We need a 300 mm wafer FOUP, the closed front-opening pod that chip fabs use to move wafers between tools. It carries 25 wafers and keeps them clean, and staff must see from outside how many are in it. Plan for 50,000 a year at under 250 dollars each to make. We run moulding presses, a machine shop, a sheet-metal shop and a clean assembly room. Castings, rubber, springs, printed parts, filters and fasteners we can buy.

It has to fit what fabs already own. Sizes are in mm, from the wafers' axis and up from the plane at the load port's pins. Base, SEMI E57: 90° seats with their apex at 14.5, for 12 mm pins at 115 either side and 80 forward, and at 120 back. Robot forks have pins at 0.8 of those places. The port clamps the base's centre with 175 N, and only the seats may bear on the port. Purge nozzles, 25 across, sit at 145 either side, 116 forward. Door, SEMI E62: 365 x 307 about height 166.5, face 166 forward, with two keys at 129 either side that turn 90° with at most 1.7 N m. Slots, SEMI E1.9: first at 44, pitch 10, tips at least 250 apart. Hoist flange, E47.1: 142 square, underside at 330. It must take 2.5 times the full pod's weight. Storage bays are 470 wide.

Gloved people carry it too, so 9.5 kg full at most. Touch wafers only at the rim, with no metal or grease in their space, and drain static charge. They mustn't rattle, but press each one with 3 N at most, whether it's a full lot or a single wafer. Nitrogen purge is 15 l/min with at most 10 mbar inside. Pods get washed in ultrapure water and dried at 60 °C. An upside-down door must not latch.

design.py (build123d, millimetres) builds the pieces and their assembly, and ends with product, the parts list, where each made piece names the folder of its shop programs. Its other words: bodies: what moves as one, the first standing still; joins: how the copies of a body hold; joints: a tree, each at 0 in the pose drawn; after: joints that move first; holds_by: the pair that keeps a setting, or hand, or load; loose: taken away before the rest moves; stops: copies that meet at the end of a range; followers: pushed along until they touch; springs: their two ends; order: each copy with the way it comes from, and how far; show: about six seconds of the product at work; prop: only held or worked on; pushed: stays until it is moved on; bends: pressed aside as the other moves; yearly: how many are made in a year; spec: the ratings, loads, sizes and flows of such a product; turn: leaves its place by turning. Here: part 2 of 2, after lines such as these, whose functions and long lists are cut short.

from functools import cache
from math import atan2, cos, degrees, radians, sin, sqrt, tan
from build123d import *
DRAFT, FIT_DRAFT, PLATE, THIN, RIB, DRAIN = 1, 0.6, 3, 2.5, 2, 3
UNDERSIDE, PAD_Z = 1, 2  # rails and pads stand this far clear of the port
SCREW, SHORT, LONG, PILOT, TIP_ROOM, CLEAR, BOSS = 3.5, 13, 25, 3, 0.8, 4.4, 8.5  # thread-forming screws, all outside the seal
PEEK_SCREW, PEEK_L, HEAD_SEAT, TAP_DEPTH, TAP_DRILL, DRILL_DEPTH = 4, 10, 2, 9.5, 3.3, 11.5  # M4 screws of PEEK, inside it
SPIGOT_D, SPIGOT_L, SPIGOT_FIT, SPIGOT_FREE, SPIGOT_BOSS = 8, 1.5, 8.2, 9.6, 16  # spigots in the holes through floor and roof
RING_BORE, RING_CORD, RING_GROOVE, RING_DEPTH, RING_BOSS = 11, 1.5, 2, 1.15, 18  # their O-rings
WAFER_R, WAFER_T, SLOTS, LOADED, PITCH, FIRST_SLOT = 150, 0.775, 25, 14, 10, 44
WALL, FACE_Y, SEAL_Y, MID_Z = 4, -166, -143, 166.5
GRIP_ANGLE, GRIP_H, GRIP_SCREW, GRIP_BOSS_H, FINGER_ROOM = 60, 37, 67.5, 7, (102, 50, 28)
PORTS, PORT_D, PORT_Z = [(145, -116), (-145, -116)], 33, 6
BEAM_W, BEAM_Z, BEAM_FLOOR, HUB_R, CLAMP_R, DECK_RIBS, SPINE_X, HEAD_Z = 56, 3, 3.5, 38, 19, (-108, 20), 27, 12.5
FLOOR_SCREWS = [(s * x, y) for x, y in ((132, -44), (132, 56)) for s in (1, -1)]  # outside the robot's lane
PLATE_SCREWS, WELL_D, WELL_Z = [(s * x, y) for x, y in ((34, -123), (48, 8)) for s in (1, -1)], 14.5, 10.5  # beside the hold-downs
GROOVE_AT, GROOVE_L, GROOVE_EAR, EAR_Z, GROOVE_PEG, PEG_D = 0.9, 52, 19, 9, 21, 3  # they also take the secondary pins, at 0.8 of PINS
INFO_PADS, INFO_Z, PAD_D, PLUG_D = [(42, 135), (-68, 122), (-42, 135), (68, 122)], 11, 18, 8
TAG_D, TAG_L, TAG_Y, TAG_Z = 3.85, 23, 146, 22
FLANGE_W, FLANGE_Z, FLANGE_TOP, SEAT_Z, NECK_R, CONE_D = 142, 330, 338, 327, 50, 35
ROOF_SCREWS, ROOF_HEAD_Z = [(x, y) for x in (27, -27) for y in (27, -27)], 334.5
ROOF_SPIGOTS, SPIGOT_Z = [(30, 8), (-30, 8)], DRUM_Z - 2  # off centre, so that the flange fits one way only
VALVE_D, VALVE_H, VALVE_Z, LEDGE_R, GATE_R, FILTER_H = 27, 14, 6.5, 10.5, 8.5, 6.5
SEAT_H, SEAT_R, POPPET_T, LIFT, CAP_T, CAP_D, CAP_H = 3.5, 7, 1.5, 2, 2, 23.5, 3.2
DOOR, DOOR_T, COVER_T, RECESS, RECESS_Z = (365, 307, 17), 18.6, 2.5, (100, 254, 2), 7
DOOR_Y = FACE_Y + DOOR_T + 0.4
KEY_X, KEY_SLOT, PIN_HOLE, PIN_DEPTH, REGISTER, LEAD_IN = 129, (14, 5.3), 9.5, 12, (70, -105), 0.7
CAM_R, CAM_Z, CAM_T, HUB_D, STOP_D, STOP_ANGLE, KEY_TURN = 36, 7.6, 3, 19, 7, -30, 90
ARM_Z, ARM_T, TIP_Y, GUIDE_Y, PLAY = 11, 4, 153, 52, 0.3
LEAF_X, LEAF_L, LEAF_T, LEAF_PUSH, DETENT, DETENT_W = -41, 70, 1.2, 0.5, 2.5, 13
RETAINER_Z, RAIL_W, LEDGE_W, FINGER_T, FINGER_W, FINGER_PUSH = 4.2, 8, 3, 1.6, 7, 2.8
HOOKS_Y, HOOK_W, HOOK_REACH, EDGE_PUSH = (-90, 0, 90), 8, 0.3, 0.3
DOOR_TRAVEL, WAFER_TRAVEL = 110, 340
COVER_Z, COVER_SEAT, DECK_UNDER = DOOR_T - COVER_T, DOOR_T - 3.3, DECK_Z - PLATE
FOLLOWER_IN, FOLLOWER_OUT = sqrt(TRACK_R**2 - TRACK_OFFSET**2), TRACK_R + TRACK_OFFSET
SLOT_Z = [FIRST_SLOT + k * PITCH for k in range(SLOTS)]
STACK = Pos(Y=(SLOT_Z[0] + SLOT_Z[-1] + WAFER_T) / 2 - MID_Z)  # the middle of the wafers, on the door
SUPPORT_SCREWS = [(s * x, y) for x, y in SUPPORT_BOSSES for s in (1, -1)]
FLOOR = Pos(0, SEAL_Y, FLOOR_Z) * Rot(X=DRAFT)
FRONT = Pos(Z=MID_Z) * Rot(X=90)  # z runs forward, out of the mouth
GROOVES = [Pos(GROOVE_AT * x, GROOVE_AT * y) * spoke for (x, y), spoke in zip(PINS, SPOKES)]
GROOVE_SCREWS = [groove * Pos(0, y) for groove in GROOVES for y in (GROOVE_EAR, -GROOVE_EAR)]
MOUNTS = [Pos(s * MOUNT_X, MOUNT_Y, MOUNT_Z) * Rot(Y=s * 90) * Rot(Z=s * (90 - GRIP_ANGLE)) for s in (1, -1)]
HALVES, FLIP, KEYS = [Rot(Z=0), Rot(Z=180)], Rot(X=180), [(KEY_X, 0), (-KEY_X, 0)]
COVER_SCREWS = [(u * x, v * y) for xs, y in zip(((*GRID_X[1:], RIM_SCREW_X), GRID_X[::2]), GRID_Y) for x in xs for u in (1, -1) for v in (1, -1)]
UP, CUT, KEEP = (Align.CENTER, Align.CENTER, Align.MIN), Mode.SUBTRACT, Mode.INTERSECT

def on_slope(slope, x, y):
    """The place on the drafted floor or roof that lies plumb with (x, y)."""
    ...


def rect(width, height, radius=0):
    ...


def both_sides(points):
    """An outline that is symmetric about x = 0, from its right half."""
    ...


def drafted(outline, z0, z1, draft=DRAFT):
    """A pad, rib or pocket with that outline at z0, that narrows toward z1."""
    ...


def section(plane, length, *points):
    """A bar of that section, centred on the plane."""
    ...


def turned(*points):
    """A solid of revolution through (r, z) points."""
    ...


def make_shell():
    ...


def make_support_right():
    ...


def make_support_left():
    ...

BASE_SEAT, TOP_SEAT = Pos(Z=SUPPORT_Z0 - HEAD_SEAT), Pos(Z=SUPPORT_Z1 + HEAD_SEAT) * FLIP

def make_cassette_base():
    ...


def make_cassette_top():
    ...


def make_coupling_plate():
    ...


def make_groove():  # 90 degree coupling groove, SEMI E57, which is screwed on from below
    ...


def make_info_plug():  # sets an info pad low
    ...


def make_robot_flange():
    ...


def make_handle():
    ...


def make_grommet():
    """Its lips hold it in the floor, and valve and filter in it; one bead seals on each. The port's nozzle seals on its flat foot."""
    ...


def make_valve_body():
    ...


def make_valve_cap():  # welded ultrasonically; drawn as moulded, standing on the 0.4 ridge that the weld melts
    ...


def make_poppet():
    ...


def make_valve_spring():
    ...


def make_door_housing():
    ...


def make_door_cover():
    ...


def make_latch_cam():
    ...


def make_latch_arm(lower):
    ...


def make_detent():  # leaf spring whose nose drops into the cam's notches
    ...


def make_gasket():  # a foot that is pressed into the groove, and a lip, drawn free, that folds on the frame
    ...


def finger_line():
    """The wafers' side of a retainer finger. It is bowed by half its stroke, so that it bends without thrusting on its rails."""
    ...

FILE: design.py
def make_retainer():
    line, outer = finger_line(), RECESS[0] / 2 - PLAY
    bow, edge, half = line[1][1], WAFER_R + DOOR_Y - FINGER_PUSH, FINGER_W / 2
    with BuildPart() as finger:
        add(section(Plane.XZ, FINGER_W, *line, *[(x, z + FINGER_T) for x, z in reversed(line)]))
        add(section(Plane.YZ, RIB, *both_sides([(half, bow), (half - 0.1, edge - 1.5), (2.6, edge - 1.5), (0.3, edge)])))  # a V pinches the wafer's edge
    with BuildPart() as retainer:
        with BuildSketch(Plane.XY.offset(RETAINER_Z - FINGER_T)):
            with Locations(*HALVES):
                with Locations((outer - RAIL_W / 2, 0)):
                    RectangleRounded(RAIL_W, RECESS[1] - PLAY, RECESS[2])
                with Locations(*[(outer - 2, y) for y in HOOKS_Y]):  # slots leave springy edges, whose noses press on the recess behind its beads
                    SlotOverall(36, 1.4, rotation=90, mode=CUT)
                    with Locations((2, 0)):
                        RectangleRounded(2 * (PLAY + EDGE_PUSH), HOOK_W - 2, PLAY)
        extrude(amount=FINGER_T)
        with GridLocations(0, PITCH, 1, SLOTS):
            add(finger.part)
    return retainer.part


def make_wafer():  # SEMI M1, with its notch at the back
    with BuildPart() as wafer:
        with BuildSketch():
            Circle(WAFER_R)
            with Locations((0, WAFER_R + 1)):
                RegularPolygon(2, 4, mode=CUT)
        extrude(amount=WAFER_T)
    return wafer.part


def make_screw(length):  # pan head thread-forming screw
    with BuildPart() as screw:
        add(turned((0, -length), (0.35, -length), (SCREW / 2, 2.8 - length), (SCREW / 2, 0), (3.3, 0), (3.3, 1.6), (2.25, 2.9), (0, 2.9)))
        for angle in (0, 90):
            add(drafted(Rot(Z=angle) * rect(3.6, 0.9), 2.9, 1.4, 10), mode=CUT)
    return screw.part


def make_peek_screw():  # button head, ISO 7380
    r = PEEK_SCREW / 2
    with BuildPart() as screw:
        add(turned((0, -PEEK_L), (r - 0.45, -PEEK_L), (r, 0.5 - PEEK_L), (r, 0), (3.8, 0), (3.8, 0.35), (3.45, 0.9), (1.55, 2.2), (0, 2.2)))
        with BuildSketch(Plane.XY.offset(2.2)):
            RegularPolygon(1.25, 6, major_radius=False)
        extrude(amount=-1.3, mode=CUT)
    return screw.part


def make_o_ring():
    with BuildPart() as o_ring:
        Torus((RING_BORE + RING_CORD) / 2, RING_CORD / 2)
    return o_ring.part


def make_filter():
    r, pack, sunk = VALVE_D / 2, VALVE_D / 2 - RIB, 0.8
    return turned((0, sunk), (pack, sunk), (pack, 0), (r, 0), (r, FILTER_H), (pack, FILTER_H), (pack, FILTER_H - sunk), (0, FILTER_H - sunk))


def make_tag():
    with BuildPart() as tag:
        Cylinder(TAG_D / 2, TAG_L, rotation=(0, 90, 0))
        fillet(tag.edges().filter_by(GeomType.CIRCLE), 1.5)
    return tag.part


POD = Pos(Z=-UNDERSIDE)
SILL = MID_Z - DOOR[1] / 2 - UNDERSIDE
PIVOT = Pos(0, DOOR_Y - DOOR_T - DOOR_TRAVEL + SILL, SILL)
LAID = PIVOT * Rot(X=90) * PIVOT.inverse() * POD * Pos(Y=DOOR_Y - DOOR_TRAVEL) * FRONT
CAMS = [LAID * half * Pos(KEY_X, 0) for half in HALVES]
ARMS = [LAID * Pos(*key) * half * Pos(0, FOLLOWER_OUT) for half in HALVES for key in KEYS]
INLET = POD * Pos(*PORTS[0], VALVE_Z)
OUTLET = POD * Pos(*PORTS[1], VALVE_Z + VALVE_H) * FLIP
VALVES = [INLET, OUTLET]

if __name__ == "__main__":
    short_screw, long_screw, peek_screw, o_ring, wafer = make_screw(SHORT), make_screw(LONG), make_peek_screw(), make_o_ring(), make_wafer()
    groove, plug, handle, grommet, gas_filter = make_groove(), make_info_plug(), make_handle(), make_grommet(), make_filter()
    body, cap, poppet, spring = make_valve_body(), make_valve_cap(), make_poppet(), make_valve_spring()
    cam, upper_arm, lower_arm, detent = make_latch_cam(), make_latch_arm(lower=False), make_latch_arm(lower=True), make_detent()
    assembly = Compound(children=[
        POD * make_shell(),  # Shell-1
        POD * make_support_right(),  # Right wafer support-1
        POD * make_support_left(),  # Left wafer support-1
        POD * make_cassette_base(),  # Cassette base-1
        POD * make_cassette_top(),  # Cassette top-1
        POD * make_coupling_plate(),  # Coupling plate-1
        *[POD * place * groove for place in GROOVES],  # Coupling groove
        *[POD * Pos(*at) * plug for at in INFO_PADS[:2]],  # Info plug
        POD * Pos(0, TAG_Y, TAG_Z + TAG_D / 2) * make_tag(),  # RFID tag-1
        POD * make_robot_flange(),  # Robot flange-1
        *[POD * place * handle for place in MOUNTS],  # Handle
        POD * Pos(*PORTS[0]) * grommet,  # Inlet grommet-1
        POD * Pos(*PORTS[1]) * grommet,  # Outlet grommet-1
        *[POD * Pos(*at, VALVE_Z + VALVE_H) * gas_filter for at in PORTS],  # Filter
        *[place * body for place in VALVES],  # Valve body
        *[place * cap for place in VALVES],  # Valve cap
        *[place * poppet for place in VALVES],  # Poppet
        *[place * Pos(Z=SEAT_H + POPPET_T) * spring for place in VALVES],  # Valve spring
        *[POD * on_slope(FLOOR, *at) * Pos(Z=RING_DEPTH / 2) * o_ring for at in FLOOR_SCREWS],  # O-ring
        *[POD * Pos(*at, SEAT_Z + RING_DEPTH / 2) * o_ring for at in ROOF_SPIGOTS],  # O-ring
        *[POD * Pos(*at, HEAD_Z) * FLIP * long_screw for at in FLOOR_SCREWS],  # Long screw
        *[POD * Pos(*at, ROOF_HEAD_Z) * long_screw for at in ROOF_SCREWS],  # Long screw
        *[POD * Pos(*at) * seat * FLIP * peek_screw for seat in (BASE_SEAT, TOP_SEAT) for at in SUPPORT_SCREWS],  # PEEK screw
        *[POD * Pos(*at, SPIGOT_Z - HEAD_SEAT) * FLIP * peek_screw for at in ROOF_SPIGOTS],  # PEEK screw
        *[POD * Pos(*at, WELL_Z) * FLIP * short_screw for at in PLATE_SCREWS],  # Screw
        *[POD * place * Pos(Z=EAR_Z - PLATE) * FLIP * short_screw for place in GROOVE_SCREWS],  # Screw
        *[POD * place * Pos(x, 0, GRIP_BOSS_H + PLATE) * short_screw for place in MOUNTS for x in (GRIP_SCREW, -GRIP_SCREW)],  # Screw
        LAID * make_door_housing(),  # Door housing-1
        LAID * make_door_cover(),  # Door cover-1
        *[place * Rot(Z=KEY_TURN) * cam for place in CAMS],  # Latch cam
        *[place * upper_arm for place in ARMS[:2]],  # Upper latch arm
        *[place * lower_arm for place in ARMS[2:]],  # Lower latch arm
        *[place * Pos(LEAF_X, 0, (PLATE + COVER_Z) / 2) * Rot(Y=90) * Rot(Z=90) * detent for place in CAMS],  # Detent spring
        LAID * make_gasket(),  # Door gasket-1
        LAID * STACK * make_retainer(),  # Wafer retainer-1
        *[LAID * Pos(*at, COVER_SEAT) * short_screw for at in COVER_SCREWS],  # Screw
        *[POD * Pos(Z=z) * wafer for z in SLOT_Z[:LOADED]],  # Wafer
    ])


def copies(name, first, last):
    return [f"{name}-{k}" for k in range(first, last + 1)]


def point(place, x=0, y=0, z=0):
    return [round(v, 3) for v in (place * Pos(x, y, z)).position]


def way(place, x=0, y=0, z=0):
    return [round(v, 3) for v in (place * Pos(x, y, z)).position - place.position]


def made(name, material, finish, **more):
    return {name: {"folder": name.lower().replace(" ", "_"), "material": material, "finish": finish, **more}}


def put(names, direction, travel):
    return {"put": names, "from": direction, "travel": travel}


PURGE_BAR, SUPPLY_BAR = 0.01, 0.02  # in the pod and at the inlet's nozzle, at a purge of 20 l/min
ABOVE, BELOW, AHEAD = [0, 0, 1], [0, 0, -1], [0, -1, 0]
AMBER, BLACK = "#ffae00 clear", "black plastic"
WAFERS, TOP_WAFER = copies("Wafer", 1, LOADED), f"Wafer-{LOADED}"
SUPPORTS = ["Right wafer support-1", "Left wafer support-1"]
GROMMETS, FILTERS = ["Inlet grommet-1", "Outlet grommet-1"], copies("Filter", 1, 2)
ARM_COPIES, DOOR_SCREWS = copies("Upper latch arm", 1, 2) + copies("Lower latch arm", 1, 2), copies("Screw", 15, 14 + len(COVER_SCREWS))
UNLATCHED = {"key 1": -KEY_TURN, "key 2": -KEY_TURN}

product = {
    "name": "300 mm wafer FOUP",
    "yearly": 50000,
    "pieces": {
        **made("Shell", "PC", AMBER),
        **made("Right wafer support", "PEEK ESD", BLACK),
        **made("Left wafer support", "PEEK ESD", BLACK),
        **made("Cassette base", "PC ESD", BLACK),
        **made("Cassette top", "PC ESD", BLACK),
        **made("Coupling plate", "PC ESD", BLACK),
        **made("Coupling groove", "PEEK ESD", BLACK),
        **made("Info plug", "PC", "grey plastic"),
        **made("Robot flange", "PEEK ESD", BLACK),
        **made("Handle", "PC", "#8a3400 plastic"),
        **made("Inlet grommet", "rubber FKM", "white plastic", folder="grommet"),
        **made("Outlet grommet", "rubber FKM", "#5a6f96 plastic", folder="grommet"),
        **made("Valve body", "PC", "white plastic"),
        **made("Valve cap", "PC", "white plastic"),
        **made("Poppet", "rubber FKM", "white plastic"),
        **made("Valve spring", "stainless steel 304", "stainless steel"),
        **made("Door housing", "PC CF20", BLACK),  # 20% carbon fibre, against bowing
        **made("Door cover", "PC CF20", BLACK),
        **made("Latch cam", "PEEK", "#c8b89a plastic"),
        **made("Upper latch arm", "acetal (POM)", "white plastic"),
        **made("Lower latch arm", "acetal (POM)", "white plastic"),
        **made("Detent spring", "acetal (POM)", "white plastic", flexible=True),
        **made("Door gasket", "rubber FKM", "grey plastic"),
        **made("Wafer retainer", "PEEK ESD", BLACK, flexible=True),
        "Screw": {"bought": f"TAPPING {SCREW}x{SHORT}", "finish": "stainless steel"},
        "Long screw": {"bought": f"TAPPING {SCREW}x{LONG}", "finish": "stainless steel"},
        "PEEK screw": {"bought": f"ISO7380 M{PEEK_SCREW}x{PEEK_L}", "material": "PEEK", "finish": "#c8b89a plastic", "grams": 0.25},
        "O-ring": {"bought": f"ORING {RING_BORE}x{RING_CORD}", "material": "rubber FKM"},
        "Filter": {"bought": "HEPA gas filter insert 27 x 6.5, pleated PTFE membrane of 25 cm2", "material": "PTFE", "finish": "white plastic", "grams": 1.5},
        "RFID tag": {"bought": "RFID glass capsule transponder 23 mm, passive", "material": "glass", "finish": "clear", "grams": 0.6},
        "Wafer": {"bought": "silicon wafer 300 x 0.775", "material": "crystal silicon", "finish": "blackened steel", "grams": 128, "prop": True},
    },
    "bodies": {
        "pod": ["Shell-1"],
        "door": ["Door housing-1", "Door gasket-1", "Wafer retainer-1", "Door cover-1", *copies("Detent spring", 1, 2), *DOOR_SCREWS],
        **{f"cam {k}": [f"Latch cam-{k}"] for k in (1, 2)},
        **{f"arm {k}": [arm] for k, arm in enumerate(ARM_COPIES, 1)},
        **{f"poppet {k}": [f"Poppet-{k}"] for k in (1, 2)},
        "wafer": [TOP_WAFER],
    },
    "joins": [
        *[[plug, "Coupling plate-1", "snap"] for plug in copies("Info plug", 1, 2)],
        *[[f"Valve cap-{k}", f"Valve body-{k}", "weld"] for k in (1, 2)],
        # Each grommet also has lips that catch behind the floor and over its filter
        *[[f"{name}-{k}", GROMMETS[k - 1], "press"] for name in ("Valve body", "Filter") for k in (1, 2)],
        *[[grommet, "Shell-1", "press"] for grommet in GROMMETS],
        ["Door gasket-1", "Door housing-1", "press"], ["Wafer retainer-1", "Door housing-1", "snap"],
    ],
    "joints": [
        {"name": "door", "type": "turn-slide", "on": "pod", "moves": "door", "at": point(PIVOT), "axis": [0, 1, 0], "about": [-1, 0, 0],
         "range": {"turn": [0, 90], "slide": [0, DOOR_TRAVEL]}, "after": {**UNLATCHED, "door.turn": 90}, "loose": True},
        *[{"name": f"key {k}", "type": "hinge", "on": "door", "moves": f"cam {k}", "at": point(place, z=CAM_Z), "axis": way(place, z=1),
           "range": [-KEY_TURN, 0], "holds_by": [f"Detent spring-{k}", f"Latch cam-{k}"]} for k, place in enumerate(CAMS, 1)],
        *[{"name": f"latch {k}", "type": "slide", "on": "door", "moves": f"arm {k}", "at": point(place, z=ARM_Z), "axis": way(place, y=1),
           "range": [round(FOLLOWER_IN - FOLLOWER_OUT, 1), 0]} for k, place in enumerate(ARMS, 1)],
        *[{"name": f"valve {k}", "type": "slide", "on": "pod", "moves": f"poppet {k}", "at": point(place, z=SEAT_H), "axis": way(place, z=1),
           "range": [0, LIFT], "holds_by": "load"} for k, place in enumerate(VALVES, 1)],  # gas lifts it, 0.4 less once the cap is welded
        {"name": "wafer", "type": "slide", "on": "pod", "moves": "wafer", "at": point(POD, z=SLOT_Z[LOADED - 1]), "axis": AHEAD,
         "range": [0, WAFER_TRAVEL], "loose": True},
    ],
    "stops": [
        *[{"joint": f"key {k}", "at": at, "between": [f"Latch cam-{k}", "Door housing-1"]} for k in (1, 2) for at in (-KEY_TURN, 0)],
        *[{"joint": f"valve {k}", "at": at, "between": [f"Poppet-{k}", f"{stop}-{k}"]} for k in (1, 2) for at, stop in ((0, "Valve body"), (LIFT, "Valve cap"))],
    ],
    "followers": [{"joint": f"latch {k}", "between": [arm, f"Latch cam-{2 - k % 2}"], "pushed": True} for k, arm in enumerate(ARM_COPIES, 1)],
    "bends": [*[[f"Detent spring-{k}", f"Latch cam-{k}"] for k in (1, 2)], *[["Wafer retainer-1", wafer] for wafer in WAFERS],
              ["Door gasket-1", "Shell-1"]],  # the lip folds on the frame
    "springs": [{"copy": f"Valve spring-{k}", "from": [f"poppet {k}", point(place, z=SEAT_H + POPPET_T)], "to": ["pod", point(place, z=VALVE_H - CAP_T)]}
                for k, place in enumerate(VALVES, 1)],
    "order": [
        {"group": "cassette", "steps": [
            {"put": ["Cassette base-1"]}, put(SUPPORTS, ABOVE, 20), put(copies("PEEK screw", 1, 4), BELOW, 20),
            put(["Cassette top-1"], ABOVE, 20), put(copies("PEEK screw", 5, 8), ABOVE, 20), put(copies("O-ring", 1, 4), BELOW, 10)]},
        {"group": "plate", "steps": [
            {"put": ["Coupling plate-1"]}, put(copies("Coupling groove", 1, 3), BELOW, 25), put(copies("Screw", 5, 10), BELOW, 25),
            put(copies("Info plug", 1, 2), BELOW, 20), put(["RFID tag-1"], ABOVE, 10)]},
        {"group": "flange", "steps": [{"put": ["Robot flange-1"]}, put(copies("O-ring", 5, 6), BELOW, 35)]},
        *[{"group": f"valve {k}", "steps": [
            {"put": [f"Valve body-{k}"]}, *[put([f"{name}-{k}"], way(place, z=1), 25) for name in ("Poppet", "Valve spring", "Valve cap")]]}
          for k, place in enumerate(VALVES, 1)],
        {"group": "door", "steps": [
            {"put": ["Door housing-1"]}, put(copies("Latch cam", 1, 2), BELOW, 25), put(copies("Detent spring", 1, 2), BELOW, 25),
            put(ARM_COPIES, BELOW, 25), put(["Door cover-1"], BELOW, 25), put(DOOR_SCREWS, BELOW, 25),
            put(["Door gasket-1"], ABOVE, 10), put(["Wafer retainer-1"], ABOVE, 20)]},
        {"put": ["Shell-1"]},
        {"put": ["@cassette"], "path": [[0, 0, SPIGOT_L + 0.3], [0, -320, 0]]},  # it is carried in clear of the floor, and set down in its holes
        put(["@plate"], BELOW, 30), put(copies("Long screw", 1, 4), BELOW, 45), put(copies("Screw", 1, 4), BELOW, 30),
        put(["@flange"], ABOVE, 35), put(copies("Long screw", 5, 8), ABOVE, 50), put(copies("PEEK screw", 9, 10), BELOW, 25),
        put(["Handle-1"], [1, 0, 0], 30), put(copies("Screw", 11, 12), [1, 0, 0], 45),
        put(["Handle-2"], [-1, 0, 0], 30), put(copies("Screw", 13, 14), [-1, 0, 0], 45),
        put(GROMMETS, BELOW, 35), put(["@valve 1"], ABOVE, 30), put(["@valve 2"], ABOVE, 30), put(FILTERS, ABOVE, 20),
        put(WAFERS, AHEAD, 330),
        put(["@door"], ABOVE, 40),
    ],
    "show": [
        {"move": {"wafer": WAFER_TRAVEL}, "seconds": 1}, {"move": {"wafer": 0}, "seconds": 1}, {"move": UNLATCHED, "seconds": 0.6},
        {"move": {"door.turn": 90}, "seconds": 1.2}, {"move": {"door.slide": DOOR_TRAVEL}, "seconds": 1},
        {"move": {"key 1": 0, "key 2": 0}, "seconds": 1}, {"move": {"valve 1": LIFT, "valve 2": LIFT}, "seconds": 0.6},
    ],
    "spec": {
        "wafer": 300, "size": [422, None, 337], "grams": 6960, "range_c": [15, 70], "bar": PURGE_BAR,  # 334 deep when shut; mass with its wafers
        "mates": [["Coupling plate-1", "FOUP base", point(POD, z=UNDERSIDE), ABOVE], ["Door housing-1", "FOUP door"], ["Wafer-1", "wafer 300"],
                  [SUPPORTS[0], "wafer slots 300", point(POD, z=SLOT_Z[SLOTS // 2]), ABOVE]],  # the middle slot, on the axis between both supports
        "meets": ["N2", "clean air", "ultrapure water"],
        "wetted": ["Shell-1", *SUPPORTS, "Cassette base-1", "Cassette top-1", "Door housing-1", "Door gasket-1", "Wafer retainer-1", *GROMMETS,
                   *FILTERS, *[f"{name}-{k}" for name in ("Valve body", "Valve cap", "Poppet", "Valve spring") for k in (1, 2)],
                   "Robot flange-1", *copies("O-ring", 1, 6), *copies("PEEK screw", 1, 10)],
        "flows": [{"of": "nitrogen", "bar": bar, "in": point(place, z=-0.4), "out": point(place, 7.2, 0, VALVE_H + 0.4),
                   "open": {f"valve {k}": LIFT}, "shut": {f"valve {k}": 0}, "bore": 3}
                  for k, (place, bar) in enumerate(zip(VALVES, (SUPPLY_BAR, PURGE_BAR)), 1)],
        "loads": [{"on": "Robot flange-1", "newtons": 250, "way": ABOVE}, *[{"on": f"Handle-{k}", "newtons": 80, "way": ABOVE} for k in (1, 2)],
                  {"on": "Coupling plate-1", "newtons": 175, "way": BELOW, "at": point(POD, y=11, z=BEAM_Z + THIN)},  # the port's hold-down
                  *[{"joint": f"key {k}", "newton_metres": 1.7} for k in (1, 2)]],
        "work": [{"drive": "key 1", "by": "motor", "out": "latch 1", "travel": 9.5, "newtons": 30, "rated": 1700}],  # the load port's key drive
    },
}
